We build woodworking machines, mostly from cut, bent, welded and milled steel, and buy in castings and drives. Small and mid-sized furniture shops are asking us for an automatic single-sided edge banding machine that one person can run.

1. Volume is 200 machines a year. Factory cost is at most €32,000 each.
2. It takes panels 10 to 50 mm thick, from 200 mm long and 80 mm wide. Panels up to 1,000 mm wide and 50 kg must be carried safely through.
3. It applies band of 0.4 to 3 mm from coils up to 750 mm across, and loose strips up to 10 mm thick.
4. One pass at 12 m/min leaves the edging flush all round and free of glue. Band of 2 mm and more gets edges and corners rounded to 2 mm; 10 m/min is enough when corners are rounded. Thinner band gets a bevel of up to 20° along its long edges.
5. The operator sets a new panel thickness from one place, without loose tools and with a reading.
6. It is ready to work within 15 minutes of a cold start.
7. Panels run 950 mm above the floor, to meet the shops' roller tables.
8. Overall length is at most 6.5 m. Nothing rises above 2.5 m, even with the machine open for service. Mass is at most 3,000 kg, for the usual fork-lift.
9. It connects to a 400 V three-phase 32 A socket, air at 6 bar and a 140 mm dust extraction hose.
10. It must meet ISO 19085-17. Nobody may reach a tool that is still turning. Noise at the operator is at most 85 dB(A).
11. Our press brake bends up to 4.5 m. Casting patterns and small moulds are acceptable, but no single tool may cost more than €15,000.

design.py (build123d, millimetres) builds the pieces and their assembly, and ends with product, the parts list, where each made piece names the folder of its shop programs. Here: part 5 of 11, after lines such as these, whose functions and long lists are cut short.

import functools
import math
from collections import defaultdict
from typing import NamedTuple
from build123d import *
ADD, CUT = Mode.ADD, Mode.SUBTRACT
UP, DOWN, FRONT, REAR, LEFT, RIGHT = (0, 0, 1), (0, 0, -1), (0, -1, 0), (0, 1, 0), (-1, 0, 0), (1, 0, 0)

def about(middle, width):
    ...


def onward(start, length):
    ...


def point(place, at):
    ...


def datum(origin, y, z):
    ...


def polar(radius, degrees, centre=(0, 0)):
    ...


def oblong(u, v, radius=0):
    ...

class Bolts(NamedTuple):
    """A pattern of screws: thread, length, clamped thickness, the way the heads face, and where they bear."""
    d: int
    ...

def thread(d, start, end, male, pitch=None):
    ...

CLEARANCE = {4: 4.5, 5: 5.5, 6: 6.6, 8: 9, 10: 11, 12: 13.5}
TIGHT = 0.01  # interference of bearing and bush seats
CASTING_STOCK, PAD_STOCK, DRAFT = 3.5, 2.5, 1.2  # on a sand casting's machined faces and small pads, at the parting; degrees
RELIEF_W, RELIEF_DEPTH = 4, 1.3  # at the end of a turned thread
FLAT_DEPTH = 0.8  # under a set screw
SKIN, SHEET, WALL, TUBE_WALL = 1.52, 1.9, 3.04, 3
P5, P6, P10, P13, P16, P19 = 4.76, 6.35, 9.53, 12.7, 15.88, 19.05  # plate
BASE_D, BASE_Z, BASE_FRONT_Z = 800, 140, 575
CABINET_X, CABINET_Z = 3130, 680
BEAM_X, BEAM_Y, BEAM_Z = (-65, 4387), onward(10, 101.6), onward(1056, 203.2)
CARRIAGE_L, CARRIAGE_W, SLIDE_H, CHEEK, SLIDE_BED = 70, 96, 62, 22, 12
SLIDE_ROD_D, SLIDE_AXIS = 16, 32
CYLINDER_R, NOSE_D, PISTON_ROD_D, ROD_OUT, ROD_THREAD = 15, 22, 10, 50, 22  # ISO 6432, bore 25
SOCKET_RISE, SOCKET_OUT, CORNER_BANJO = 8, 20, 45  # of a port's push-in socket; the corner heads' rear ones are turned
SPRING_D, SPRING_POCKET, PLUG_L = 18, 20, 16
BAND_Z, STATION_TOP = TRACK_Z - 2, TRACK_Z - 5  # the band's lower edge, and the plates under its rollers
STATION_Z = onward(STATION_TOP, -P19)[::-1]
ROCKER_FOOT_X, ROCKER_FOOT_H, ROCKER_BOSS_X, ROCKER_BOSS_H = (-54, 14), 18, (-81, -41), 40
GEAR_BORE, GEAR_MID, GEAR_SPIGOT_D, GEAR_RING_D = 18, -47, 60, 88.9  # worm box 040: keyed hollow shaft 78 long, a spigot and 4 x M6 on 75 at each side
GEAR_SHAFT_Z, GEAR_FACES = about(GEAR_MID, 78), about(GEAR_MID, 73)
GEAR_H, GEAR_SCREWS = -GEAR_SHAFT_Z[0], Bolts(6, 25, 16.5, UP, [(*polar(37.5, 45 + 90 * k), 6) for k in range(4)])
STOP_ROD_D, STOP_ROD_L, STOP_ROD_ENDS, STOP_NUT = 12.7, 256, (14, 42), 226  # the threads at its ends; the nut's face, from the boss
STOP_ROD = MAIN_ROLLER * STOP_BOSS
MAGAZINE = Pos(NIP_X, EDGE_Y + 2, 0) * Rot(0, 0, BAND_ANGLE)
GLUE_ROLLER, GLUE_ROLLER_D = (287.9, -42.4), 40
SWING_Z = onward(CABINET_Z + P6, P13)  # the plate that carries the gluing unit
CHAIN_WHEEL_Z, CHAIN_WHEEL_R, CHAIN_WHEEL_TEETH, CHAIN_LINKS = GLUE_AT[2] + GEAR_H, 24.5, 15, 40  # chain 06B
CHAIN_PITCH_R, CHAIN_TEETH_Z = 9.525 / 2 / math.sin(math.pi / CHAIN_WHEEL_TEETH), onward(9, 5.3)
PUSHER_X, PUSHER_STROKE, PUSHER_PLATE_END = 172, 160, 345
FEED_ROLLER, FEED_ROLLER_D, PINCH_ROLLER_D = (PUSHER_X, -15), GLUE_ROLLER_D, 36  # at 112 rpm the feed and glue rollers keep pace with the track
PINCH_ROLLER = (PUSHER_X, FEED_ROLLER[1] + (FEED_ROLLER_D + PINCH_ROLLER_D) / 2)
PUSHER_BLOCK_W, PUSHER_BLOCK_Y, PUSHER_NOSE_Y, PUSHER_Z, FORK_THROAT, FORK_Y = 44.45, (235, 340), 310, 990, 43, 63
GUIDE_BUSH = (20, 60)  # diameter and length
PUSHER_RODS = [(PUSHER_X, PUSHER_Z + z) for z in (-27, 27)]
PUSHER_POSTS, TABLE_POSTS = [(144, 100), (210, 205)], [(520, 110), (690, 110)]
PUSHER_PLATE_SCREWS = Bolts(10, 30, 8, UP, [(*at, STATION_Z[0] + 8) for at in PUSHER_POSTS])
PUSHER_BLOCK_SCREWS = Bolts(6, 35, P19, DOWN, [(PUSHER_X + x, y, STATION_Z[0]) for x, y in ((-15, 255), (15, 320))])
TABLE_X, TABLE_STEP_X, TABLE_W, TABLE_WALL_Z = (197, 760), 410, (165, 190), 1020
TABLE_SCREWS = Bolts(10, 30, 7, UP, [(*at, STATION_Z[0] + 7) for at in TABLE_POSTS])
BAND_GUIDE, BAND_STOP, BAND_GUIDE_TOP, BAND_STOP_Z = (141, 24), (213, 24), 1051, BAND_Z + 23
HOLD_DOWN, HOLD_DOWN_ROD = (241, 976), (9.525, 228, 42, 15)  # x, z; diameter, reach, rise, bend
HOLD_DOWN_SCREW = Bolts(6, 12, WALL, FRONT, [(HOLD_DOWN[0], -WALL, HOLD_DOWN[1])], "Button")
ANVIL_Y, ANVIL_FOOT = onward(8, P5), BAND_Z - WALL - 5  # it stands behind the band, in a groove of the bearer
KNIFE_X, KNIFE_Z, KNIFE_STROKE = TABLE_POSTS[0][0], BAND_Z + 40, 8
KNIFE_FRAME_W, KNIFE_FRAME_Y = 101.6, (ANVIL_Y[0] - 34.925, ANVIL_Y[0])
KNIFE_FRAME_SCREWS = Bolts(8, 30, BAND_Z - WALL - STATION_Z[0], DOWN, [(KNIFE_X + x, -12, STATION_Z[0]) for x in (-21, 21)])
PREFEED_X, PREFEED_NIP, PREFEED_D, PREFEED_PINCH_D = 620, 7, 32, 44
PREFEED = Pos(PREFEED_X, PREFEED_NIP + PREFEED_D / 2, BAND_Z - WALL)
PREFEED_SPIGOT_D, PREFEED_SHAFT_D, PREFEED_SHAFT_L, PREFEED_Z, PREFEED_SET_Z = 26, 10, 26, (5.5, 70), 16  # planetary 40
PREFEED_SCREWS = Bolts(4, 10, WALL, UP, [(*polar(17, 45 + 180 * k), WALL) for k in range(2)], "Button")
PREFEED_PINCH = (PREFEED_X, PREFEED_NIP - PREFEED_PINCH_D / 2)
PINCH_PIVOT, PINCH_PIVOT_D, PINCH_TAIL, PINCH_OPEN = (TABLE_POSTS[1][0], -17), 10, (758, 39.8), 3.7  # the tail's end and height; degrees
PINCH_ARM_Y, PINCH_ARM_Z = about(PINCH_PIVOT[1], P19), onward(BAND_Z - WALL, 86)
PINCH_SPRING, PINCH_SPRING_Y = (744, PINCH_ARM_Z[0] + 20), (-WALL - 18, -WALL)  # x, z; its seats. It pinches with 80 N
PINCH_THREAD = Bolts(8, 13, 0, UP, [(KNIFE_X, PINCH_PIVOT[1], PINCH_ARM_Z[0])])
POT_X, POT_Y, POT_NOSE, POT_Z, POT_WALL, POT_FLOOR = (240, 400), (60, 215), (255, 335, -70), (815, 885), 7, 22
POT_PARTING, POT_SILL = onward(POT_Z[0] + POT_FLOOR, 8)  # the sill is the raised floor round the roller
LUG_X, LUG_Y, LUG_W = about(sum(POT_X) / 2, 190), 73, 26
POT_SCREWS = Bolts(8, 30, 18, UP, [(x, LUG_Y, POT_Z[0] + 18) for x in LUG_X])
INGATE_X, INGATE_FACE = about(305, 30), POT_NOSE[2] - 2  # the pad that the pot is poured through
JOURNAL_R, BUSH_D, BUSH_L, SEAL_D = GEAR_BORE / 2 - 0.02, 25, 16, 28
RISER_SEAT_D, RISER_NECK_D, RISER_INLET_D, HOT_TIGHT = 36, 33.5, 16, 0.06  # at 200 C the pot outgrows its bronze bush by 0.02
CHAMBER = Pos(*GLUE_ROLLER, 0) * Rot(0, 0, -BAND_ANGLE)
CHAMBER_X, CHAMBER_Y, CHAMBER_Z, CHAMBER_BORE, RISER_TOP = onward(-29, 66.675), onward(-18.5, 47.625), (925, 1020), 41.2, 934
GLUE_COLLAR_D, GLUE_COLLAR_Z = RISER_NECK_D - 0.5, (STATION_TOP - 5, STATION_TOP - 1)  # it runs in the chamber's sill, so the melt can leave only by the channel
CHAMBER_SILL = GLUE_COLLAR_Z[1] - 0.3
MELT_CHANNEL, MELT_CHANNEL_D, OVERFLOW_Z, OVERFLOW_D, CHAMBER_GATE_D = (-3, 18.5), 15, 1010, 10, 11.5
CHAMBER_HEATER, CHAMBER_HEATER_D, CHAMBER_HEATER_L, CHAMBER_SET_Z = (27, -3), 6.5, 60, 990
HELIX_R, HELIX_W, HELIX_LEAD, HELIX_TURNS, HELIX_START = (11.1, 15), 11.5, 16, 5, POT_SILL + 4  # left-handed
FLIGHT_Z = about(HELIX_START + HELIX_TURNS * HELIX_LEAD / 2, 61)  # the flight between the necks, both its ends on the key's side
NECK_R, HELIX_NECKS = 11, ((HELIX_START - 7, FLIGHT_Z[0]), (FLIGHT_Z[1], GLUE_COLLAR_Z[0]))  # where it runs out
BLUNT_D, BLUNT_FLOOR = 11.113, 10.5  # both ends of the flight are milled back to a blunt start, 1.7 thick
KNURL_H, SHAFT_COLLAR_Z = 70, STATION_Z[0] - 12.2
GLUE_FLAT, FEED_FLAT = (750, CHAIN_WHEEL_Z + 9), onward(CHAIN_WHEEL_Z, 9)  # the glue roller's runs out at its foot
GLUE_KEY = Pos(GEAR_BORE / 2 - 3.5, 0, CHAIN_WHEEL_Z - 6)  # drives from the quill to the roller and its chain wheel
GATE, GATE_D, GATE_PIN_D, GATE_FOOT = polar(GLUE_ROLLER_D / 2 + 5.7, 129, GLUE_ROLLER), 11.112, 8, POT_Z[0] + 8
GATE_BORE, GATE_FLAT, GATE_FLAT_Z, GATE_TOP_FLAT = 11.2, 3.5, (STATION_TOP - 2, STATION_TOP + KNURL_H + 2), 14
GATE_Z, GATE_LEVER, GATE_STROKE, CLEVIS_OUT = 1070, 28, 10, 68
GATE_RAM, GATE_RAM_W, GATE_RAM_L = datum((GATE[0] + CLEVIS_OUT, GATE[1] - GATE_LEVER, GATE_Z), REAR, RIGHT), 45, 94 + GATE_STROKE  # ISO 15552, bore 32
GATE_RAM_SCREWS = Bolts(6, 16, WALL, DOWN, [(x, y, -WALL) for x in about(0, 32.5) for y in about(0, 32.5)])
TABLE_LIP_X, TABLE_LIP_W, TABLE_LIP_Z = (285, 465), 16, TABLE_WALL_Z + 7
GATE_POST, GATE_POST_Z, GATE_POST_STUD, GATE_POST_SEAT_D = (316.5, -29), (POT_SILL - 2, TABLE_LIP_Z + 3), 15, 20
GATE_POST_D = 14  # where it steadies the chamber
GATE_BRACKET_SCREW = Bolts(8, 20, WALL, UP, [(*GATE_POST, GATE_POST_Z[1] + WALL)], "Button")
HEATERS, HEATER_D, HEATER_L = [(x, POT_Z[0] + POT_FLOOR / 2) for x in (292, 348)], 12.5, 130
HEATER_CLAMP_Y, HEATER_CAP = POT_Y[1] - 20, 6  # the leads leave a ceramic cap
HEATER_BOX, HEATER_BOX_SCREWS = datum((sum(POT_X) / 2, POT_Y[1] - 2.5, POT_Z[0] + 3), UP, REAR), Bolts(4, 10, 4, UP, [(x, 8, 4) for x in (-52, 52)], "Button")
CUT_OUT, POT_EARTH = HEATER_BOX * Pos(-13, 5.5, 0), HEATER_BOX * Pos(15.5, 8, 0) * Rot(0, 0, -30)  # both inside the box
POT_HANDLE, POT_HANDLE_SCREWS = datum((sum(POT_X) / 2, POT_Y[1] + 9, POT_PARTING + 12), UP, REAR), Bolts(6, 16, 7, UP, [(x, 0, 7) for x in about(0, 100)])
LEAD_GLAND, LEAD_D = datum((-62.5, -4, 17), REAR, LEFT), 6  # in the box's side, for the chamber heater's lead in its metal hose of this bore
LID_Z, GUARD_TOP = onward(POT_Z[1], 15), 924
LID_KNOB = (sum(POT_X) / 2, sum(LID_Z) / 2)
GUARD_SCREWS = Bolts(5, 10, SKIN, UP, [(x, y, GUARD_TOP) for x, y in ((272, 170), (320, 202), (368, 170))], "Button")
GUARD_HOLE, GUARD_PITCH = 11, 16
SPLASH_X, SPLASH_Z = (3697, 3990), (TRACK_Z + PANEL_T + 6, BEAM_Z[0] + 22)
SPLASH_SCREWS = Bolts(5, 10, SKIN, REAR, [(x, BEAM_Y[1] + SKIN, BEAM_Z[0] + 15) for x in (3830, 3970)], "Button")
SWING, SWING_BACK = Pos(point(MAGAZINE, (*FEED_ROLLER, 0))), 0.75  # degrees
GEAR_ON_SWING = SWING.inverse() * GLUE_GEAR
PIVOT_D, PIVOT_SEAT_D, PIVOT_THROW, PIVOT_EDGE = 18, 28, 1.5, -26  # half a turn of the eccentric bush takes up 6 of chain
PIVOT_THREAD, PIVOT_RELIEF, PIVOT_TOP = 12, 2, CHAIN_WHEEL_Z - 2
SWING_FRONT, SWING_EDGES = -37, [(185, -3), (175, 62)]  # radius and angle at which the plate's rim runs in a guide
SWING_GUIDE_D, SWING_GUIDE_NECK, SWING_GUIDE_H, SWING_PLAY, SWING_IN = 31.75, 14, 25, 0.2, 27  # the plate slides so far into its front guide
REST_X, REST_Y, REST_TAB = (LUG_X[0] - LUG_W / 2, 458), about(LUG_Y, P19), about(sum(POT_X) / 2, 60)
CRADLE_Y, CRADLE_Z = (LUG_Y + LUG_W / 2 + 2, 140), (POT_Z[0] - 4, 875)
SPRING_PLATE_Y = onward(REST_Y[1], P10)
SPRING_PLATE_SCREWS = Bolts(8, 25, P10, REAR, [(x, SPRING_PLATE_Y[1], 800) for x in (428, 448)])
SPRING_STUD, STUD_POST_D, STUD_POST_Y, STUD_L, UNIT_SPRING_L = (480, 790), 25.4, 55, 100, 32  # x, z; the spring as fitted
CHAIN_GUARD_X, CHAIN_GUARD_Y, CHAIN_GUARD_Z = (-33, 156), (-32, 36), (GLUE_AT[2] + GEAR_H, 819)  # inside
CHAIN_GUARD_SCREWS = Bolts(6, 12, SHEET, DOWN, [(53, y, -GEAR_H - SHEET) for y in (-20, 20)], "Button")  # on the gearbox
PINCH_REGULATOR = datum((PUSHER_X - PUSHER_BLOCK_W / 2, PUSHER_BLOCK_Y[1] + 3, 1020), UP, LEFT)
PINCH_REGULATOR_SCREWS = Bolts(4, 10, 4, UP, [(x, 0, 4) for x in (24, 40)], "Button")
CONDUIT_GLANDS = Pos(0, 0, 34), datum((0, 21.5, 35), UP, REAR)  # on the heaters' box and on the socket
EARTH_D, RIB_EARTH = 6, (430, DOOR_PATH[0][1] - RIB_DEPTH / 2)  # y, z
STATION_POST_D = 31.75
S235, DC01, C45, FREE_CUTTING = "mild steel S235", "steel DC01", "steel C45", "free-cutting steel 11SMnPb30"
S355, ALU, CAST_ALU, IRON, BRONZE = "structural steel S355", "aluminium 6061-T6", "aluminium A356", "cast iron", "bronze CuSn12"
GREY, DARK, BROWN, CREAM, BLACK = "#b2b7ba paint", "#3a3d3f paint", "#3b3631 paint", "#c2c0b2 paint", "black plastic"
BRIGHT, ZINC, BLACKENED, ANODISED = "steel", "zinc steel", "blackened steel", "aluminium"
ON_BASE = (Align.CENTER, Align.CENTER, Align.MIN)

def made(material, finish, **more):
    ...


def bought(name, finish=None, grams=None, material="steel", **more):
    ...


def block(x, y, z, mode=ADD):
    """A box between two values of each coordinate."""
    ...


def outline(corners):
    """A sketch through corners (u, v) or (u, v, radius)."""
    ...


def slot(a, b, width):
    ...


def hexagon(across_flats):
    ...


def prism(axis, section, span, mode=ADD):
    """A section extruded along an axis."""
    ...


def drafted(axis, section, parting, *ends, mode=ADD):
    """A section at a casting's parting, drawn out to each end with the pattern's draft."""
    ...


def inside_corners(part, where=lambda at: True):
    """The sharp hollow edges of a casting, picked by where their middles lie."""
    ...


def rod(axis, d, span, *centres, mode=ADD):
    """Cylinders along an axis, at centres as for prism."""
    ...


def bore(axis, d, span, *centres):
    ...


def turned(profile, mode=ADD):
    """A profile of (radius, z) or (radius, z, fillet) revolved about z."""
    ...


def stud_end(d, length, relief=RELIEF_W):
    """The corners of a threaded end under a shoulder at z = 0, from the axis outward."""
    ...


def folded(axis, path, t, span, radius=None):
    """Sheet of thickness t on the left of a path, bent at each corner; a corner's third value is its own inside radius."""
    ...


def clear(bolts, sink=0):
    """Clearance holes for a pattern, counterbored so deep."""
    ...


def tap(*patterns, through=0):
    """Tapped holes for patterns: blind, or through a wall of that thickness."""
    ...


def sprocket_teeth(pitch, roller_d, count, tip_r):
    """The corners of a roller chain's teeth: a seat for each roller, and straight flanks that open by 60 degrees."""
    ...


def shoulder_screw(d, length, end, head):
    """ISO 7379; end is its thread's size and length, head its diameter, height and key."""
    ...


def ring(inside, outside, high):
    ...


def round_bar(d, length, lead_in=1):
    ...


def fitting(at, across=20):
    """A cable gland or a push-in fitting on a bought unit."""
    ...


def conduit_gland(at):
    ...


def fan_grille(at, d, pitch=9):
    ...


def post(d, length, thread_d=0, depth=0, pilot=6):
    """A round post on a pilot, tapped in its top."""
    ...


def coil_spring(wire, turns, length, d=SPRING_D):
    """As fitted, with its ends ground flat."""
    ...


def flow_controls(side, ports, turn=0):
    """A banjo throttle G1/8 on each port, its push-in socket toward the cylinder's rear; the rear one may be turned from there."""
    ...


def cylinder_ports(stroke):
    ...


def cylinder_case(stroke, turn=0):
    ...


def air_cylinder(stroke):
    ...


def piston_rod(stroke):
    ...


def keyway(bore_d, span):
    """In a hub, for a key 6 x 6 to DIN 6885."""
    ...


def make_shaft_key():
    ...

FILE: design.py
@made(S235, "#55514a paint")
def make_stop_bracket():  # hangs from the pusher plate
    x, y, z = point(STOP_ROD, (0, 0, STOP_NUT))
    top = STATION_Z[0]
    with BuildPart() as bracket:
        prism("Y", [(x - 17, z - 17, 12), (x + 70, z - 17, 20), (x + 110, top - 8), (x + 110, top), (x + 60, top), (x + 60, z + 17, 10), (x - 17, z + 17, 12)], onward(y, -P6))
        bore("Y", STOP_ROD_D + 0.8, onward(y, -P6), (x, z))
    return bracket.part


def worm_gear_case(gland, cowl_r, box_turn=0):
    motor = (40, GEAR_MID)
    with BuildPart() as terminal_box:
        prism("X", oblong((175, 262), about(0, 80), 8), (45, 91))
        prism("X", oblong((177, 260), about(0, 76), 6), (91, 95))
        bore("X", 6, (93, 95), *[(y, z) for y in (183, 254) for z in about(0, 64)])
    with BuildPart() as case:
        prism("Z", oblong((-50, 72), (-50, 50), 14), GEAR_FACES)
        rod("Z", GEAR_SPIGOT_D, GEAR_SHAFT_Z)
        rod("Y", 60, (50, 110), motor)
        prism("Y", [polar(58 if k % 4 < 2 else 51, 5.625 * k, motor) for k in range(64)], (110, 270))
        prism("Y", oblong(about(motor[0], 118), about(motor[1], 118), cowl_r), (270, 340))
        fillet(case.edges().group_by(Axis.Y)[-1], 12)
        fan_grille(datum((motor[0], 340, motor[1]), UP, REAR), 88)
        add(Pos(motor[0], 0, motor[1]) * Rot(0, box_turn, 0) * terminal_box.part)
        fitting(gland)
        bore("Z", 30.1, (-GEAR_H, 0))
        bore("Z", 60.2, about(motor[1], 20.2))
        tap(GEAR_SCREWS)
    return case.part


def worm_gear_quill():
    with BuildPart() as quill:
        rod("Z", 30, GEAR_SHAFT_Z)
        rod("Z", 60, about(GEAR_MID, 20))
        bore("Z", GEAR_BORE, GEAR_SHAFT_Z)
        keyway(GEAR_BORE, GEAR_SHAFT_Z)
    return quill.part


ROLLER_MOTOR, GLUE_MOTOR = (f"worm gear motor 040, 400 V {rating}, hollow shaft 18" for rating in ("0.18 kW 1400 rpm, 50:1", "0.25 kW 2800 rpm, 25:1"))
ROLLER_GLAND, GLUE_GLAND = datum((114, 215, -7), REAR, UP), datum((80, 200, -120), UP, RIGHT)


@bought(ROLLER_MOTOR, "#a9a79c paint", 5600, CAST_ALU, threads=GEAR_SCREWS.threads())
def make_roller_motor():
    return worm_gear_case(ROLLER_GLAND, 32)


@bought(ROLLER_MOTOR, BRIGHT, 600)
def make_roller_motor_quill():
    return worm_gear_quill()


@bought(GLUE_MOTOR, DARK, 5600, CAST_ALU, threads=GEAR_SCREWS.threads() + CHAIN_GUARD_SCREWS.threads())
def make_glue_motor():
    with BuildPart() as case:
        add(worm_gear_case(GLUE_GLAND, 55, 90))
        block((40, 66), about(0, 60), (-GEAR_H, GEAR_FACES[0]))
        tap(CHAIN_GUARD_SCREWS)
    return case.part


@bought(GLUE_MOTOR, BRIGHT, 600)
def make_glue_motor_quill():
    return worm_gear_quill()


# ---------------------------------------------------------------- Gluing


@made(S235, BROWN)
def make_swing_plate():
    (_, front), rear = ([polar(along, angle + 90, polar(r, angle)) for along in (-20, 20)] for r, angle in SWING_EDGES)
    r, angle = SWING_EDGES[0][0], SWING_EDGES[0][1] - SWING_BACK
    ear = [(*polar(-SWING_GUIDE_NECK / 2, angle + 90, polar(r + out, angle)), 2) for out in (18, 0)]  # meets the front guide's neck
    rim = [front, (front[0], 85), (268, 115), (260, 162), (112, 138), *rear, (12, 112), (PIVOT_EDGE, 30), (PIVOT_EDGE, SWING_FRONT), (ear[0][0], SWING_FRONT)]
    with BuildPart() as plate:
        prism("Z", ear + [(*corner, 6) for corner in rim], SWING_Z)
        bore("Z", PIVOT_SEAT_D, SWING_Z, (-PIVOT_THROW, 0))
        bore("X", 5, (PIVOT_EDGE, 0), (0, sum(SWING_Z) / 2))
        with Locations(SWING.inverse() * MAGAZINE):
            block((REST_TAB[0] - 0.1, REST_TAB[1] + 0.1), about(LUG_Y, P19 + 0.2), SWING_Z, CUT)
        clear(GEAR_SCREWS.at(GEAR_ON_SWING), P13)
    return plate.part


@made(S235, BLACKENED)
def make_gear_ring():  # takes the gearbox's spigot, and lifts its motor clear of the cabinet
    z = (GEAR_FACES[1], 0)
    with BuildPart() as spacer:
        rod("Z", GEAR_RING_D, z)
        bore("Z", GEAR_SPIGOT_D + 0.1, z)
        clear(GEAR_SCREWS)
    return spacer.part


@made(FREE_CUTTING, BLACKENED, threads=[thread(PIVOT_THREAD, (0, 0, -PIVOT_RELIEF), (0, 0, -PIVOT_THREAD), True)])
def make_pivot_post():  # its head steadies the feed roller's foot
    journal, shoulder, top = PIVOT_D / 2 - 0.03, SWING_Z[1] + SWING_PLAY - CABINET_Z, PIVOT_TOP - CABINET_Z
    with BuildPart() as pillar:
        turned([*stud_end(PIVOT_THREAD, PIVOT_THREAD, PIVOT_RELIEF), (journal, 0), (journal, shoulder), (0, shoulder)])
        prism("Z", hexagon(31.75), (shoulder, top))
        bore("Z", BUSH_D - 2 * TIGHT, onward(top, -BUSH_L))
        bore("Z", GEAR_BORE + 2, onward(top, -BUSH_L - 3))
    return pillar.part


@made(BRONZE, "bronze")
def make_pivot_eccentric():  # the plate lies on its hexagon, and a set screw locks it
    r, top = PIVOT_SEAT_D / 2 - 0.02, SWING_Z[1] - CABINET_Z
    with BuildPart() as bush:
        prism("Z", hexagon(38.1), (0, P6))
        turned([(0, P6), (r, P6), (r, top - 0.5), (r - 0.5, top), (0, top)])
        bore("Z", PIVOT_D, (0, top), (PIVOT_THROW, 0))
    return bush.part


@made(BRONZE, "bronze")
def make_swing_guide():  # its groove carries the plate's rim and holds it down
    r, neck, hole, (z0, z1) = SWING_GUIDE_D / 2, SWING_GUIDE_NECK / 2, CLEARANCE[6] / 2, onward(P6, P13 + SWING_PLAY)
    with BuildPart() as spool:
        turned([(hole, 0), (r, 0), (r, z0), (neck, z0), (neck, z1), (r, z1), (r, SWING_GUIDE_H - 1), (r - 1, SWING_GUIDE_H), (hole, SWING_GUIDE_H)])
    return spool.part


@made(S235, BROWN)
def make_pot_rest():  # it touches the hot pot only at the lugs
    (x0, x1), foot, top, dip = REST_X, SWING_Z[1], POT_Z[0], CRADLE_Z[0] - WALL
    with BuildPart() as rest:
        prism("Y", [(x0, foot), (x1, foot), (x1, top, 4), (POT_X[1], top), (POT_X[1], dip, 4), (POT_X[0], dip, 4), (POT_X[0], top), (x0, top)], REST_Y)
        block(REST_TAB, REST_Y, onward(foot, -10))
        prism("Y", oblong((POT_X[0] + 15, POT_X[1] - 15), (foot + 25, dip - 25), 15), REST_Y, CUT)
        tap(POT_SCREWS)
        tap(SPRING_PLATE_SCREWS, through=P19)
    return rest.part


@made(DC01, "#6d7073 paint")
def make_pot_cradle():  # a heat shield round the pot, with an air gap
    (x0, x1), (z0, z1) = (POT_X[0] - 2, POT_X[1] + 2), CRADLE_Z
    with BuildPart() as cradle:
        folded("Y", [(x1, z1), (x1, z0), (x0, z0), (x0, z1)], WALL, CRADLE_Y)
        block((x0 + 10, x1 - 10), (REST_Y[0], CRADLE_Y[0]), onward(z0, -WALL))
    return cradle.part


@made(S235, BROWN)
def make_spring_plate():
    x, z = SPRING_STUD
    with BuildPart() as plate:
        prism("Y", [(408, 813, 3), (x + 16, 813, 3), (x + 16, z - 10, 10), (462, 745, 10), (440, 740, 10), (395, 752, 6), (388, 785, 6)], SPRING_PLATE_Y)
        prism("Y", slot((x - PIVOT_THROW, z), (x + PIVOT_THROW, z), 10), SPRING_PLATE_Y, CUT)
        clear(SPRING_PLATE_SCREWS)
    return plate.part


@made(S235, GREY)
def make_stud_post():
    high = SPRING_STUD[1] - CABINET_Z
    with BuildPart() as pillar:
        add(post(STUD_POST_D, high + 12))
        bore("Y", 8, about(0, STUD_POST_D), (0, high))
    return pillar.part


@bought("ROD M8x100")
def make_spring_stud():
    with BuildPart() as stud:
        turned([(0, -STUD_L), (3.4, -STUD_L), (4, 0.6 - STUD_L), (4, 0), (0, 0)])
    return stud.part


@bought("compression spring 2 x 18, 6 coils, free length 44, 6.6 N/mm", BLACKENED, 8, "spring steel")
def make_unit_spring():
    return coil_spring(2, 6, UNIT_SPRING_L)


@made(S235, GREY)
def make_station_post():
    return post(STATION_POST_D, STATION_Z[0] - CABINET_Z, 10, 28)


def glue_pot_casting():
    """A basin with a nose toward the panel, two lugs and the handle's bosses, parted at its floor."""
    (x0, x1), (y0, y1), (a, b, tip) = POT_X, POT_Y, POT_NOSE
    under, over, floor = POT_Z[0] - CASTING_STOCK, POT_Z[1] + CASTING_STOCK, POT_Z[0] + POT_FLOOR

    def plan(w):
        return [(x0 + w, y0 + w, 8), (a + w, y0 + w, 5), (a + w, tip + w, 10), (b - w, tip + w, 10), (b - w, y0 + w, 5),
                (x1 - w, y0 + w, 8), (x1 - w, y1 - w, 8), (x0 + w, y1 - w, 8)]
    with BuildPart() as casting:
        drafted("Z", plan(0), POT_PARTING, under, over)
        drafted("Z", oblong((LUG_X[0] - LUG_W / 2, LUG_X[1] + LUG_W / 2), about(LUG_Y + 0.5, LUG_W - 1), 11), POT_PARTING, under)
        drafted("Z", oblong(INGATE_X, (INGATE_FACE - PAD_STOCK, tip + 4)), POT_PARTING, *about(POT_PARTING, 26))
        for x, y, z in POT_HANDLE_SCREWS.at(POT_HANDLE).seats:
            drafted("Z", oblong(about(x, 28), (y1 - 4, POT_HANDLE.position.Y + PAD_STOCK), 2), POT_PARTING, floor - 4, z + 12)
        drafted("Z", plan(POT_WALL), over, floor, mode=CUT)
        fillet(casting.faces().sort_by_distance(((x0 + x1) / 2, (y0 + y1) / 2, floor))[0].edges(), 3)
        drafted("Z", oblong((a + 3, b - 3), (tip + 3, GLUE_ROLLER[1] + 32), 8), floor - 1, POT_SILL)
        fillet(inside_corners(casting.part, lambda at: abs(at.Y - LUG_Y) > LUG_W), 2)
    return casting.part

GATE_POST_THREAD = Bolts(10, GATE_POST_STUD, 0, UP, [(*GATE_POST, GATE_POST_Z[0])])


@made(CAST_ALU, BROWN, threads=GATE_POST_THREAD.threads())
def make_glue_pot():
    z0, floor = POT_Z[0], POT_Z[0] + POT_FLOOR
    with BuildPart() as pot:
        add(glue_pot_casting())
        block(TABLE_X, (INGATE_FACE, POT_HANDLE.position.Y), POT_Z, Mode.INTERSECT)
        for d, span in ((SEAL_D, (z0, floor - BUSH_L)), (BUSH_D - HOT_TIGHT, (z0, floor)), (RISER_SEAT_D, (floor, POT_SILL))):
            bore("Z", d, span, GLUE_ROLLER)
        bore("Z", GATE_PIN_D, (GATE_FOOT - 1, POT_SILL), GATE)
        bore("Z", GATE_POST_SEAT_D, (GATE_POST_Z[0], POT_Z[1]), GATE_POST)
        block(TABLE_X, (HEATER_BOX.position.Y, BASE_D), (z0, floor - 1), CUT)  # seat of the heaters' box
        tap(HEATER_BOX_SCREWS.at(HEATER_BOX), POT_HANDLE_SCREWS.at(POT_HANDLE), GATE_POST_THREAD)
        bore("Y", HEATER_D, onward(POT_Y[1], -HEATER_L - 1), *HEATERS)
        bore("Z", 5, onward(z0, 10), *[(x, HEATER_CLAMP_Y) for x, _ in HEATERS])
        for d, (x, y, z) in ((5, CUT_OUT.position), (EARTH_D, POT_EARTH.position)):
            bore("Y", d, onward(y, -10), (x, z))
        clear(POT_SCREWS, 4)
    return pot.part


@bought("heat-proof bow handle 100, for M6 screws", BLACK, 70, "bakelite")
def make_pot_handle():
    with BuildPart() as handle:
        prism("Y", [(-62, 0), (-38, 0), (-34, 30, 6), (34, 30, 6), (38, 0), (62, 0), (62, 10, 3), (52, 40, 5), (-52, 40, 5), (-62, 10, 3)], about(0, 23))
        clear(POT_HANDLE_SCREWS, 35)
    return handle.part


@made(ALU, ANODISED)
def make_glue_riser():  # the roller's helix lifts the melt in it; it grows with the pot and the chamber
    inside, floor = HELIX_R[1] + 0.3, POT_Z[0] + POT_FLOOR
    seat, neck = ((d + HOT_TIGHT) / 2 for d in (RISER_SEAT_D, RISER_NECK_D))
    with BuildPart() as riser:
        turned([(inside, floor), (seat - 0.4, floor), (seat, floor + 1), (seat, POT_SILL + 1), (19.05, POT_SILL + 1), (19.05, CHAMBER_Z[0]),
                (neck, CHAMBER_Z[0]), (neck, RISER_TOP - 1), (neck - 0.4, RISER_TOP), (inside, RISER_TOP)])
        bore("Y", RISER_INLET_D, about(0, 40), (0, POT_SILL + 11))
    return riser.part


CHAMBER_GATE, CHAMBER_POST = (point(CHAMBER.inverse(), (*at, 0))[:2] for at in (GATE, GATE_POST))


def glue_chamber_blank():
    with BuildPart() as blank:
        block(CHAMBER_X, CHAMBER_Y, CHAMBER_Z)
        bore("Z", MELT_CHANNEL_D, (RISER_TOP, CHAMBER_Z[1]), MELT_CHANNEL)
        bore("Z", CHAMBER_GATE_D, CHAMBER_Z, CHAMBER_GATE)
        bore("Z", GATE_POST_D, CHAMBER_Z, CHAMBER_POST)
        bore("Z", CHAMBER_HEATER_D, onward(CHAMBER_Z[1], -CHAMBER_HEATER_L - 1), CHAMBER_HEATER)
    return blank.part


@made(ALU, ANODISED)
def make_glue_chamber():
    with BuildPart() as chamber:
        add(glue_chamber_blank())
        bore("Z", CHAMBER_BORE, (CHAMBER_SILL, CHAMBER_Z[1]))
        bore("Y", OVERFLOW_D, (MELT_CHANNEL[1], CHAMBER_Y[1]), (MELT_CHANNEL[0], OVERFLOW_Z))
        bore("Z", RISER_NECK_D, CHAMBER_Z)
        for x, y in (CHAMBER_HEATER, CHAMBER_POST):
            bore("X", 5, (x, CHAMBER_X[1]), (y, CHAMBER_SET_Z))
    return chamber.part


@bought("cartridge heater 6.5 x 60, 230 V 160 W, with thermocouple J and a lead in a metal hose at right angles", "stainless steel", 20)
def make_chamber_heater():
    with BuildPart() as heater:
        add(round_bar(CHAMBER_HEATER_D - 0.04, CHAMBER_HEATER_L + 8, 0.5))
        rod("X", 6, (0, 8), (0, CHAMBER_HEATER_L + 4))
    return heater.part


@made(FREE_CUTTING, BRIGHT)
def make_glue_gate():  # its round side wipes the roller, the edge of its flat leaves a film of up to 0.5
    pin, top = GATE_PIN_D / 2 - 0.03, GATE_Z + 6
    with BuildPart() as gate:
        turned([(0, GATE_FOOT), (pin - 0.5, GATE_FOOT), (pin, GATE_FOOT + 0.5), (pin, POT_SILL + 1), (GATE_D / 2, POT_SILL + 1), (GATE_D / 2, top), (0, top)])
        block((GATE_FLAT, GATE_D), about(0, GATE_D), GATE_FLAT_Z, CUT)
        block(about(0, GATE_D), (GATE_D / 2 - FLAT_DEPTH, GATE_D), onward(top, -GATE_TOP_FLAT), CUT)
    return gate.part


@made(S235, BLACKENED)
def make_gate_lever():
    z, tip = about(GATE_Z, P10), -GATE_LEVER - 8
    with BuildPart() as lever:
        prism("Z", [(-12, 12, 6), (-12, -8, 10), (-10, tip, 2), (10, tip, 2), (12, -8, 10), (12, 12, 6)], z)
        prism("Z", slot((0, 1 - GATE_LEVER), (0, tip), 10.2), z, CUT)
        bore("Z", GATE_BORE, z)
        bore("Y", 5, (0, 12), (0, GATE_Z))
    return lever.part


@made(FREE_CUTTING, BLACKENED, threads=[thread(GATE_POST_THREAD.d, (0, 0, -RELIEF_W), (0, 0, -GATE_POST_STUD), True)])
def make_gate_post():
    with BuildPart() as pillar:
        turned([*stud_end(GATE_POST_THREAD.d, GATE_POST_STUD), (0, 0)])
        prism("Z", hexagon(15.875), (0, CHAMBER_Z[0] - 1 - GATE_POST_Z[0]))
        rod("Z", GATE_POST_D - 0.1, (0, GATE_POST_Z[1] - GATE_POST_Z[0]))
        tap(GATE_BRACKET_SCREW.at(Pos(*GATE_POST, GATE_POST_Z[0]).inverse()))
    return pillar.part


@made(DC01, DARK)
def make_gate_bracket():  # carries the gate's cylinder, and steadies its upper end
    (x, y, _), base = GATE_RAM.position, onward(GATE_POST_Z[1], WALL)
    with BuildPart() as bracket:
        folded("Y", [(x - 12, base[0]), (x, base[0]), (x, GATE_Z + 26)], WALL, about(y, 50))
        prism("Z", [(GATE[0] - 14, y - 25, 8), (x - 9, y - 25), (x - 9, -8, 3), (GATE[0] - 14, -8, 8)], base)
        bore("Z", GATE_BORE, base, GATE)
        bore("X", 30.5, onward(x, -WALL), (y, GATE_Z))
        clear(GATE_RAM_SCREWS.at(GATE_RAM))
        clear(GATE_BRACKET_SCREW)
    return bracket.part


GATE_CYLINDER, GATE_PORTS = "air cylinder ISO 15552, bore 32, stroke 10, adjustable, with flow controls, 6 bar", (13, GATE_RAM_L - 13)


@bought(GATE_CYLINDER, ANODISED, 420, ALU, threads=GATE_RAM_SCREWS.threads())
def make_gate_cylinder():
    with BuildPart() as case:
        prism("Z", oblong(about(0, GATE_RAM_W), about(0, GATE_RAM_W), 5), (0, GATE_RAM_L))
        with PolarLocations(GATE_RAM_W / 2, 4), Locations(*[(0, y, GATE_RAM_L / 2) for y in (-8, 8)]):  # sensor grooves
            Box(7, 5, GATE_RAM_L - 44, mode=CUT)
        rod("Z", 30, (-18, GATE_RAM_L + 4))
        flow_controls(GATE_RAM_W / 2, GATE_PORTS)
        bore("Z", 12.05, (-18, 40))
        bore("Z", 32, onward(40, 14 + GATE_STROKE))
        tap(GATE_RAM_SCREWS)
    return case.part


@bought(GATE_CYLINDER, "chrome", 130, threads=[thread(PISTON_ROD_D, (0, 0, -26), (0, 0, -26 - ROD_THREAD), True, 1.25)])
def make_gate_piston():
    with BuildPart() as piston:
        rod("Z", 31.9, onward(40 + GATE_STROKE, 14))
        rod("Z", 12, (-26, 40 + GATE_STROKE))
        rod("Z", PISTON_ROD_D, onward(-26, -ROD_THREAD))
    return piston.part


@bought("rod clevis ISO 8140 M10x1.25 with pin", ZINC, 95, threads=[thread(PISTON_ROD_D, (0, 0, 40), (0, 0, 20), False, 1.25)])
def make_rod_clevis():
    with BuildPart() as clevis:
        prism("X", [(-10, 26), (-10, -12, 8), (10, -12, 8), (10, 26)], about(0, 20))
        rod("Z", 18, (26, 40))
        block(about(0, 10), about(0, 20), (-12, 20), CUT)
        bore("Z", PISTON_ROD_D, (20, 40))
        rod("X", 10, about(0, 26))
    return clevis.part


@bought("shaft seal 18 x 28 x 6, FKM", "black rubber", 4, "rubber FKM")
def make_shaft_seal():
    r, high = SEAL_D / 2 + 0.05, POT_FLOOR - BUSH_L
    with BuildPart() as seal:
        turned([(JOURNAL_R + 1, 0), (r, 0), (r, high), (r - 1.5, high), (r - 1.5, 1.5), (JOURNAL_R + 2, 1.5), (JOURNAL_R + 1.4, high - 1), (JOURNAL_R - 0.2, high - 1.5)])
    return seal.part


@bought("cartridge heater 12.5 x 130, 230 V 800 W, with thermocouple J and PTFE leads", "stainless steel", 90)
def make_heater():
    with BuildPart() as heater:
        add(round_bar(HEATER_D - 0.04, HEATER_L, 0.5))
        rod("Z", 9, (-HEATER_CAP, 0))
    return heater.part


@bought("die-cast terminal box 125 x 34 x 34 with a conduit gland and a split lead gland, for 200 C", DARK, 210, CAST_ALU)
def make_heater_box():
    with BuildPart() as box:
        prism("Z", oblong(about(0, 125), about(0, 34), 5), (0, 34))
        fillet(box.edges().group_by(Axis.Z)[-1], 2)
        conduit_gland(CONDUIT_GLANDS[0])
        fitting(LEAD_GLAND, 14)
        _, y, z = LEAD_GLAND.position
        bore("X", LEAD_D + 2, (-80, 0), (y, z))
        block((-80, 0), about(y, 2.5), (0, z), CUT)  # the split, through which the lead is laid in
        prism("Z", oblong(about(0, 88), about(0, 29), 3), (0, 31), CUT)
        block(about(0, 100), (-17, -3), (-2, 0))  # closes its back under the pot
        clear(HEATER_BOX_SCREWS, 30)
    return box.part


@bought("thermal cut-out 230 C, 230 V 16 A, stud M5, with PTFE leads", "#e9e4d6 paint", 9, "ceramic", threads=[thread(5, (0, 0, 0), (0, 0, -6), True)])
def make_thermal_cutout():
    with BuildPart() as cutout:
        turned([(0, -6), (2.5, -6), (2.5, 0), (6.5, 0), (6.5, 13, 1), (0, 13)])
        prism("Z", hexagon(14), (0, 4))
    return cutout.part


@bought("bronze bush 18 x 25 x 16", "brass", 33, "phosphor bronze")
def make_roller_bush():
    return ring(GEAR_BORE + 0.03, BUSH_D, BUSH_L)


def journal_flat(z):
    block(about(0, GEAR_BORE), (JOURNAL_R - FLAT_DEPTH, GEAR_BORE), z, CUT)


def glue_roller_blank():
    r, crest, floor, top = GLUE_ROLLER_D / 2, HELIX_R[1], POT_Z[0] + POT_FLOOR + 0.2, STATION_TOP + KNURL_H
    foot, ((a, b), (c, d)), collar, shoulder = GLUE_FLAT[0], HELIX_NECKS, GLUE_COLLAR_D / 2, GLUE_COLLAR_Z[1]
    with BuildPart() as blank:
        turned([(0, foot), (JOURNAL_R - 1, foot), (JOURNAL_R, foot + 1), (JOURNAL_R, floor), (crest, floor), (crest, a), (NECK_R, a), (NECK_R, b),
                (crest, b), (crest, c), (NECK_R, c), (NECK_R, d), (collar, d), (collar, shoulder), (r, shoulder), (r, top, 1), (0, top)])
    return blank.part


@made(C45, BRIGHT)
def make_glue_roller():  # its body is knurled
    root, crest = HELIX_R
    with BuildPart() as turn:
        with BuildLine():
            Helix(HELIX_LEAD, HELIX_LEAD, crest, lefthand=True)
        sweep(Plane.XZ * outline(oblong((root, crest + 1), about(0, HELIX_W))), is_frenet=True)
    with BuildPart() as roller:
        add(glue_roller_blank())
        for k in range(HELIX_TURNS):
            add(Pos(0, 0, HELIX_START + k * HELIX_LEAD) * turn.part, mode=CUT)
        bore("X", BLUNT_D, (BLUNT_FLOOR, crest + 1), *[(0, z) for z in FLIGHT_Z])
        journal_flat(GLUE_FLAT)
        add(GLUE_KEY * make_shaft_key(), mode=CUT)
    return roller.part


@made(C45, BRIGHT)
def make_feed_roller():  # its body is knurled
    r, foot, seat, top = FEED_ROLLER_D / 2, PIVOT_TOP - BUSH_L, STATION_TOP + 0.2, STATION_TOP + KNURL_H
    with BuildPart() as roller:
        turned([(0, foot), (JOURNAL_R, foot, 1), (JOURNAL_R, seat), (r, seat), (r, top, 1), (0, top)])
        journal_flat(FEED_FLAT)
    return roller.part


@made(FREE_CUTTING, BLACKENED)
def make_shaft_collar():
    with BuildPart() as collar:
        add(ring(GEAR_BORE, 31.75, 12))
        bore("Y", 5, (0, 16), (0, 6))
    return collar.part


def chain_wheel_blank():
    with BuildPart() as blank:
        rod("Z", 30, (0, CHAIN_TEETH_Z[0]))
        rod("Z", 50.8, CHAIN_TEETH_Z)
        bore("Z", GEAR_BORE, (0, CHAIN_TEETH_Z[1]))
    return blank.part


@made(C45, BLACKENED)
def make_chain_wheel():
    with BuildPart() as wheel:
        add(chain_wheel_blank())
        prism("Z", sprocket_teeth(9.525, 6.35, CHAIN_WHEEL_TEETH, CHAIN_WHEEL_R), (0, CHAIN_TEETH_Z[1]), Mode.INTERSECT)
        bore("Y", 5, (0, 15), (0, CHAIN_TEETH_Z[0] / 2))
        keyway(GEAR_BORE, (0, CHAIN_TEETH_Z[1]))
    return wheel.part


@bought("roller chain 06B, 3/8 in, pitch 9.525, 40 links, 381 mm long", BLACKENED, 120)
def make_glue_chain():  # its rollers are left out where the teeth pass
    middle, path = CHAIN_WHEEL_Z + sum(CHAIN_TEETH_Z) / 2, slot(FEED_ROLLER, GLUE_ROLLER, 2 * CHAIN_PITCH_R).wire()
    pins = [tuple(path @ (k / CHAIN_LINKS))[:2] for k in range(CHAIN_LINKS)]
    with BuildPart() as chain:
        for first, (a, b) in enumerate(((2.86, 4.2), (4.2, 5.2))):  # inner and outer plates
            plates = Sketch([slot(pins[k - 1], pins[k], 8.2).face() for k in range(first, CHAIN_LINKS, 2)])
            for side in (-1, 1):
                prism("Z", plates, (middle + side * a, middle + side * b))
        rod("Z", 6.35, about(middle, 5.72), *pins)
        rod("Z", 3.3, about(middle, 11.4), *pins)
        bore("Z", 2 * CHAIN_WHEEL_R, about(middle, 5.72), FEED_ROLLER, GLUE_ROLLER)
    return chain.part


@made(DC01, ZINC)
def make_chain_guard():  # the spine closes its front and the pot the rest of its top
    (x0, x1), (y0, y1), (z0, z1), (x, _, _) = CHAIN_GUARD_X, CHAIN_GUARD_Y, CHAIN_GUARD_Z, GEAR_ON_SWING.position
    with BuildPart() as guard:
        folded("Z", [(x0, y0), (x0, y1), (x1, y1), (x1, y0)], SHEET, (z0 + 5, z1 - 5))
        folded("X", [(y0, z1), (y1, z1), (y1, z1 - 10)], SHEET, (x0 + 5, 64))
        folded("X", [(y1, z0 + 10), (y1, z0), (y1 + 24, z0)], SHEET, about(x, 60))
        prism("Z", slot((0, 0), (0, y0), GEAR_BORE + 3), onward(z1, SHEET), CUT)
        block(about(x, 8), onward(y1, 8), onward(z0, 21), CUT)  # a key reaches the set screw here
        clear(CHAIN_GUARD_SCREWS.at(GEAR_ON_SWING))
    return guard.part


LID_THREAD = (LID_KNOB[0], POT_Y[1], LID_KNOB[1]), (LID_KNOB[0], POT_Y[1] - 14, LID_KNOB[1])


def pot_lid_casting():
    """A plate with two lips, between which it slides off to the rear, and three bosses for the guard."""
    (x0, x1), (z0, z1) = POT_X, LID_Z
    with BuildPart() as casting:
        drafted("Z", oblong((x0 - 6.5, x1 + 6.5), POT_Y, 4), LID_KNOB[1], z0 - 6, z1)
        prism("Y", [(x0 - 1.4, z0 - 6), (x0 - 1.2, z0, 2), (x1 + 1.2, z0, 2), (x1 + 1.4, z0 - 6)], POT_Y, CUT)
        with Locations(*[(x, y, z1) for x, y, _ in GUARD_SCREWS.seats]):
            Cone(8, 7, GUARD_TOP - SKIN - z1, align=ON_BASE)
        fillet(inside_corners(casting.part), 2)
    return casting.part


@made(CAST_ALU, BROWN, threads=[thread(8, *LID_THREAD, False)])
def make_pot_lid():
    with BuildPart() as lid:
        add(pot_lid_casting())
        bore("Y", 8, onward(POT_Y[1], -18), LID_KNOB)
        tap(GUARD_SCREWS)
    return lid.part


@made(DC01, "#6d7073 paint")
def make_pot_guard():
    (x0, x1), y0, y1, z0 = (POT_X[0] - 8, POT_X[1] + 8), 142, POT_Y[1] + 12, 864
    middle, rows = (x0 + x1) / 2, LID_KNOB[1]
    with BuildPart() as guard:
        folded("X", [(y1, z0), (y1, GUARD_TOP), (y0, GUARD_TOP)], SKIN, (x0 + 4, x1 - 4))
        folded("Y", [(x1, z0), (x1, GUARD_TOP), (x0, GUARD_TOP), (x0, z0)], SKIN, (y0, y1 - 4))
        top = [(middle + GUARD_PITCH * i, 186 + GUARD_PITCH * j, GUARD_TOP) for i in range(-4, 5) for j in range(-2, 2)]
        back = [(middle + GUARD_PITCH * i, y1, rows + GUARD_PITCH * j) for i in range(-4, 5) for j in (-1, 0, 1)]
        ends = [(x, 186 + GUARD_PITCH * i, rows + GUARD_PITCH * j) for x in (x0, x1) for i in range(-2, 2) for j in (-1, 0, 1)]
        with Locations(*[at for at in top if at not in GUARD_SCREWS.seats], *back, *ends):
            Box(GUARD_HOLE, GUARD_HOLE, GUARD_HOLE, mode=CUT)
        bore("Y", 16, onward(y1, -SKIN), LID_KNOB)
        clear(GUARD_SCREWS)
    return guard.part


@made(DC01, "#93795a paint")
def make_splash_guard():  # keeps the glue off the top wheels
    (x0, x1), (z0, z1), ear, low = SPLASH_X, SPLASH_Z, SPLASH_SCREWS.seats[0][0] - 12, BEAM_Z[0] + 8
    with BuildPart() as guard:
        prism("Y", [(x0, z0, 4), (x1, z0, 15), (x1, z1, 4), (ear, z1, 4), (ear, low, 4), (x0, low, 4)], onward(BEAM_Y[1], SKIN))
        clear(SPLASH_SCREWS)
    return guard.part


LID_HANDLE = "heat-proof stem handle M8 with ball knob 25"


@bought(LID_HANDLE, "#d9c9a0 plastic", 25, "bakelite", threads=[thread(8, (0, 0, 0), (0, 0, -14), True)])
def make_lid_stem():
    with BuildPart() as stem:
        turned([(0, -14), (4, -14), (4, 0), (7, 0), (7, 62), (4, 62), (4, 74), (0, 74)])
    return stem.part


@bought(LID_HANDLE, BLACK, 12, "bakelite")
def make_lid_knob():
    with BuildPart() as knob:
        with Locations((0, 0, 72)):
            Sphere(12.5)
        split(bisect_by=Plane.XY.offset(62))
        bore("Z", 8, (62, 74))
    return knob.part


# ---------------------------------------------------------------- Magazine


@made(S235, "#55514a paint", threads=[thread(8, (*BAND_GUIDE, STATION_TOP), (*BAND_GUIDE, STATION_Z[0]), False)])
def make_pusher_plate():
    with BuildPart() as plate:
        prism("Z", [(128, -36, 5), (195, -36, 5), (195, 170, 6), (240, 170, 5), (240, PUSHER_PLATE_END, 5), (128, PUSHER_PLATE_END, 5)], STATION_Z)
        bore("Z", BUSH_D - 2 * TIGHT, STATION_Z, FEED_ROLLER)
        clear(PUSHER_PLATE_SCREWS, 12)
        clear(PUSHER_BLOCK_SCREWS)
        bore("Z", 8, STATION_Z, BAND_GUIDE)
    return plate.part


@made(ALU, ANODISED, threads=[thread(NOSE_D, (PUSHER_X, PUSHER_NOSE_Y, PUSHER_Z), (PUSHER_X, PUSHER_NOSE_Y - CHEEK, PUSHER_Z), False, 1.5)])
def make_pusher_block():
    with BuildPart() as guide:
        block(about(PUSHER_X, PUSHER_BLOCK_W), PUSHER_BLOCK_Y, onward(STATION_TOP, 88.9))
        block(about(PUSHER_X, PUSHER_BLOCK_W), (PUSHER_NOSE_Y, PUSHER_BLOCK_Y[1]), about(PUSHER_Z, 33), CUT)
        bore("Y", NOSE_D, PUSHER_BLOCK_Y, (PUSHER_X, PUSHER_Z))
        bore("Y", SLIDE_ROD_D + 1, PUSHER_BLOCK_Y, *PUSHER_RODS)
        bore("Y", GUIDE_BUSH[0] - 2 * TIGHT, onward(PUSHER_BLOCK_Y[0], GUIDE_BUSH[1] + 1), *PUSHER_RODS)
        tap(PUSHER_BLOCK_SCREWS, PINCH_REGULATOR_SCREWS.at(PINCH_REGULATOR))
    return guide.part


@bought("sintered bronze bush 16 x 20 x 60", "brass", 48, "sintered bronze")
def make_guide_bush():
    return ring(SLIDE_ROD_D + 0.05, *GUIDE_BUSH)


@made(S235, BLACKENED, threads=[thread(10, (PUSHER_X, FORK_Y, PUSHER_Z), (PUSHER_X, FORK_Y - 14, PUSHER_Z), False, 1.25)])
def make_pusher_fork():
    with BuildPart() as fork:
        block(about(PUSHER_X, 31.75), onward(FORK_Y, -50.8), about(PUSHER_Z, 86))
        block(about(PUSHER_X, 32), (0, FORK_THROAT), about(PUSHER_Z, 72), CUT)
        bore("Z", 8 - 2 * TIGHT, about(PUSHER_Z, 86), PINCH_ROLLER)
        bore("Y", SLIDE_ROD_D - 2 * TIGHT, (FORK_THROAT, FORK_Y), *PUSHER_RODS)
        bore("Y", PISTON_ROD_D, (FORK_THROAT, FORK_Y), (PUSHER_X, PUSHER_Z))
    return fork.part


@made("acetal (POM)", "#8c8c86 plastic")
def make_pinch_roller():
    return ring(8.1, PINCH_ROLLER_D, 71.6)


@bought("ISO2338 8x85")
def make_pinch_pin():
    return round_bar(8, 85, 0.8)


@bought("hardened guide shaft 16 h6 x 320", "chrome", 505)
def make_pusher_rod():
    return round_bar(SLIDE_ROD_D, 320)


COUPLER_L = PUSHER_NOSE_Y - ROD_OUT - PUSHER_STROKE - FORK_Y  # to the piston rod's tip


@bought("self-aligning rod coupler M10x1.25", "brass", 90,
        threads=[thread(10, (0, 0, 0), (0, 0, -14), True, 1.25), thread(10, (0, 0, COUPLER_L + 14), (0, 0, COUPLER_L - 2), False, 1.25)])
def make_rod_coupler():
    with BuildPart() as coupler:
        turned([(0, -14), (5, -14), (5, 0), (8, 0), (8, 14), (10.5, 14, 2), (10.5, COUPLER_L), (0, COUPLER_L)])
        prism("Z", hexagon(17), onward(COUPLER_L, 14))
        bore("Z", PISTON_ROD_D, onward(COUPLER_L - 2, 16))
    return coupler.part


@air_cylinder(PUSHER_STROKE)
def make_pusher_cylinder():  # with a quick-exhaust valve and silencer at its rear port
    port, at = cylinder_ports(PUSHER_STROKE)[1], (0, CYLINDER_R + SOCKET_RISE + 1)
    with BuildPart() as case:
        add(cylinder_case(PUSHER_STROKE))
        rod("Z", 11, onward(port, -70), at)
        rod("Z", 20, onward(port - 18, -38), at)
        prism("Z", [(u + at[0], v + at[1]) for u, v in hexagon(19)], onward(port - 66, -22))
    return case.part


@piston_rod(PUSHER_STROKE)
def make_pusher_piston_rod():
    return round_bar(PISTON_ROD_D, ROD_OUT + PUSHER_STROKE + 40)


@made(DC01, "#c9ccce paint")
def make_band_table():
    (x0, x1), (narrow, wide), (tab, _) = TABLE_X, TABLE_W, HOLD_DOWN
    (a, b), end, floor = about(KNIFE_X, KNIFE_FRAME_W + 1), PREFEED_X + PREFEED_PINCH_D / 2, onward(BAND_Z, -WALL)
    gap = [(a, -WALL), (end, -WALL), (end, WALL + 1), (b, WALL + 1), (b, ANVIL_Y[1] + 0.5), (a, ANVIL_Y[1] + 0.5)]
    with BuildPart() as table:
        folded("X", [(narrow, BAND_Z), (0, BAND_Z), (0, TABLE_WALL_Z)], WALL, TABLE_X)
        folded("X", [(wide, BAND_Z - 20), (wide, BAND_Z), (narrow, BAND_Z)], WALL, (TABLE_STEP_X, x1))
        prism("Y", oblong(about(tab, 50), (TABLE_WALL_Z - 20, TABLE_WALL_Z + 30), 6), (-WALL, 0))
        prism("Y", slot((tab, BAND_Z + 16), (tab, TABLE_WALL_Z + 16), 6.6), (-WALL, 0), CUT)
        folded("X", [(0, TABLE_WALL_Z - 20), (0, TABLE_LIP_Z), (-TABLE_LIP_W, TABLE_LIP_Z)], WALL, TABLE_LIP_X)
        bore("Z", 19, floor, *TABLE_POSTS)
        prism("Z", gap, (floor[1], TABLE_WALL_Z), CUT)  # for the guillotine and the pre-feed's pinch roller
        bore("Z", PREFEED_SPIGOT_D + 0.2, floor, tuple(PREFEED.position)[:2])
        clear(PREFEED_SCREWS.at(PREFEED))
    return table.part


@made(S235, "#c9ccce paint", threads=PINCH_THREAD.threads())
def make_table_bearer():  # one carries the guillotine, the other the pinch arm
    with BuildPart() as bearer:
        block(about(KNIFE_X, 63.5), (-26.5, 150), (STATION_Z[0], BAND_Z - WALL))
        block(about(KNIFE_X, 63.5), about(sum(ANVIL_Y) / 2, 5), (ANVIL_FOOT, BAND_Z), CUT)
        clear(TABLE_SCREWS, 15)
        clear(KNIFE_FRAME_SCREWS)
        tap(PINCH_THREAD, through=KNIFE_FRAME_SCREWS.grip)
    return bearer.part


PREFEED_MOTOR = "stepper gear motor NEMA 17 with driver and planetary gearbox 40, 24 V 30 W, 5:1, shaft 10"
PREFEED_GLAND = datum((0, 21, -113), UP, REAR), 14


@bought(PREFEED_MOTOR, DARK, 700, ALU, threads=PREFEED_SCREWS.threads())
def make_prefeed_motor():
    with BuildPart() as case:
        rod("Z", PREFEED_SPIGOT_D, (0, 2))
        rod("Z", 40, (-39, 0))
        prism("Z", oblong(about(0, 42), about(0, 42), 5), (-125, -39))
        fitting(*PREFEED_GLAND)
        bore("Z", PREFEED_SHAFT_D + 0.05, (-15, 2))
        bore("Z", 24.1, (-30.1, -14.9))
        tap(PREFEED_SCREWS)
    return case.part


@bought(PREFEED_MOTOR, BRIGHT, 80)
def make_prefeed_shaft():
    r = PREFEED_SHAFT_D / 2
    with BuildPart() as shaft:
        turned([(0, -30), (12, -30), (12, -15), (r - 0.01, -15), (r - 0.01, PREFEED_SHAFT_L, 0.5), (0, PREFEED_SHAFT_L)])
        block((-r, r), (r - FLAT_DEPTH, r), PREFEED_Z, CUT)
    return shaft.part

@made(C45, BRIGHT)
def make_prefeed_roller():  # knurled
    with BuildPart() as roller:
        rod("Z", PREFEED_D, PREFEED_Z)
        chamfer(roller.edges().sort_by(Axis.Z)[0], 0.5)
        bore("Z", PREFEED_SHAFT_D, PREFEED_Z)
        bore("Y", 5, (0, PREFEED_D), (0, PREFEED_SET_Z))
    return roller.part


@made(S235, BLACKENED)
def make_pinch_arm():
    (z0, z1), (end, tail), nose, throat = PINCH_ARM_Z, PINCH_TAIL, PREFEED_X - 10, PREFEED_X + PREFEED_PINCH_D / 2 + 3
    low, high = about((z0 + z1) / 2, 72)
    with BuildPart() as arm:
        prism("Y", [(nose, z0), (end, z0), (end, z0 + tail), (throat + 16, z0 + tail, 8), (throat + 16, z1, 5), (nose, z1),
                    (nose, high), (throat, high, 3), (throat, low, 3), (nose, low)], PINCH_ARM_Y)
        bore("Z", 8 - 2 * TIGHT, PINCH_ARM_Z, PREFEED_PINCH)
        bore("Z", PINCH_PIVOT_D, PINCH_ARM_Z, PINCH_PIVOT)
        bore("Y", SPRING_D + 1, PINCH_SPRING_Y, PINCH_SPRING)
    return arm.part


@made("acetal (POM)", "#8c8c86 plastic")
def make_prefeed_pinch_roller():
    return ring(8.1, PREFEED_PINCH_D, 71.6)


@bought("shoulder screw ISO 7379 10 x 40, M8, with locking patch", BLACKENED, 38, threads=[thread(8, (0, 0, 0), (0, 0, -PINCH_THREAD.length), True)])
def make_pinch_pivot():
    return shoulder_screw(PINCH_PIVOT_D, ROCKER_BOSS_H, (PINCH_THREAD.d, PINCH_THREAD.length), (16, 7, 5))


@bought("compression spring 2 x 18, 5 coils, free length 26, 13 N/mm", BLACKENED, 6, "spring steel")
def make_pinch_spring():
    return coil_spring(2, 5, PINCH_SPRING_Y[1] - PINCH_SPRING_Y[0])


@made(S235, BLACKENED)
def make_hold_down_rod():
    (x, z), (d, reach, rise, radius) = HOLD_DOWN, HOLD_DOWN_ROD
    with BuildPart() as finger:
        with BuildLine():
            FilletPolyline((x, 0, z), (x, reach, z), (x, reach, z + rise), radius=radius)
        with BuildSketch(Plane((x, 0, z), z_dir=REAR)):
            Circle(d / 2)
        sweep()
        tap(HOLD_DOWN_SCREW)
    return finger.part
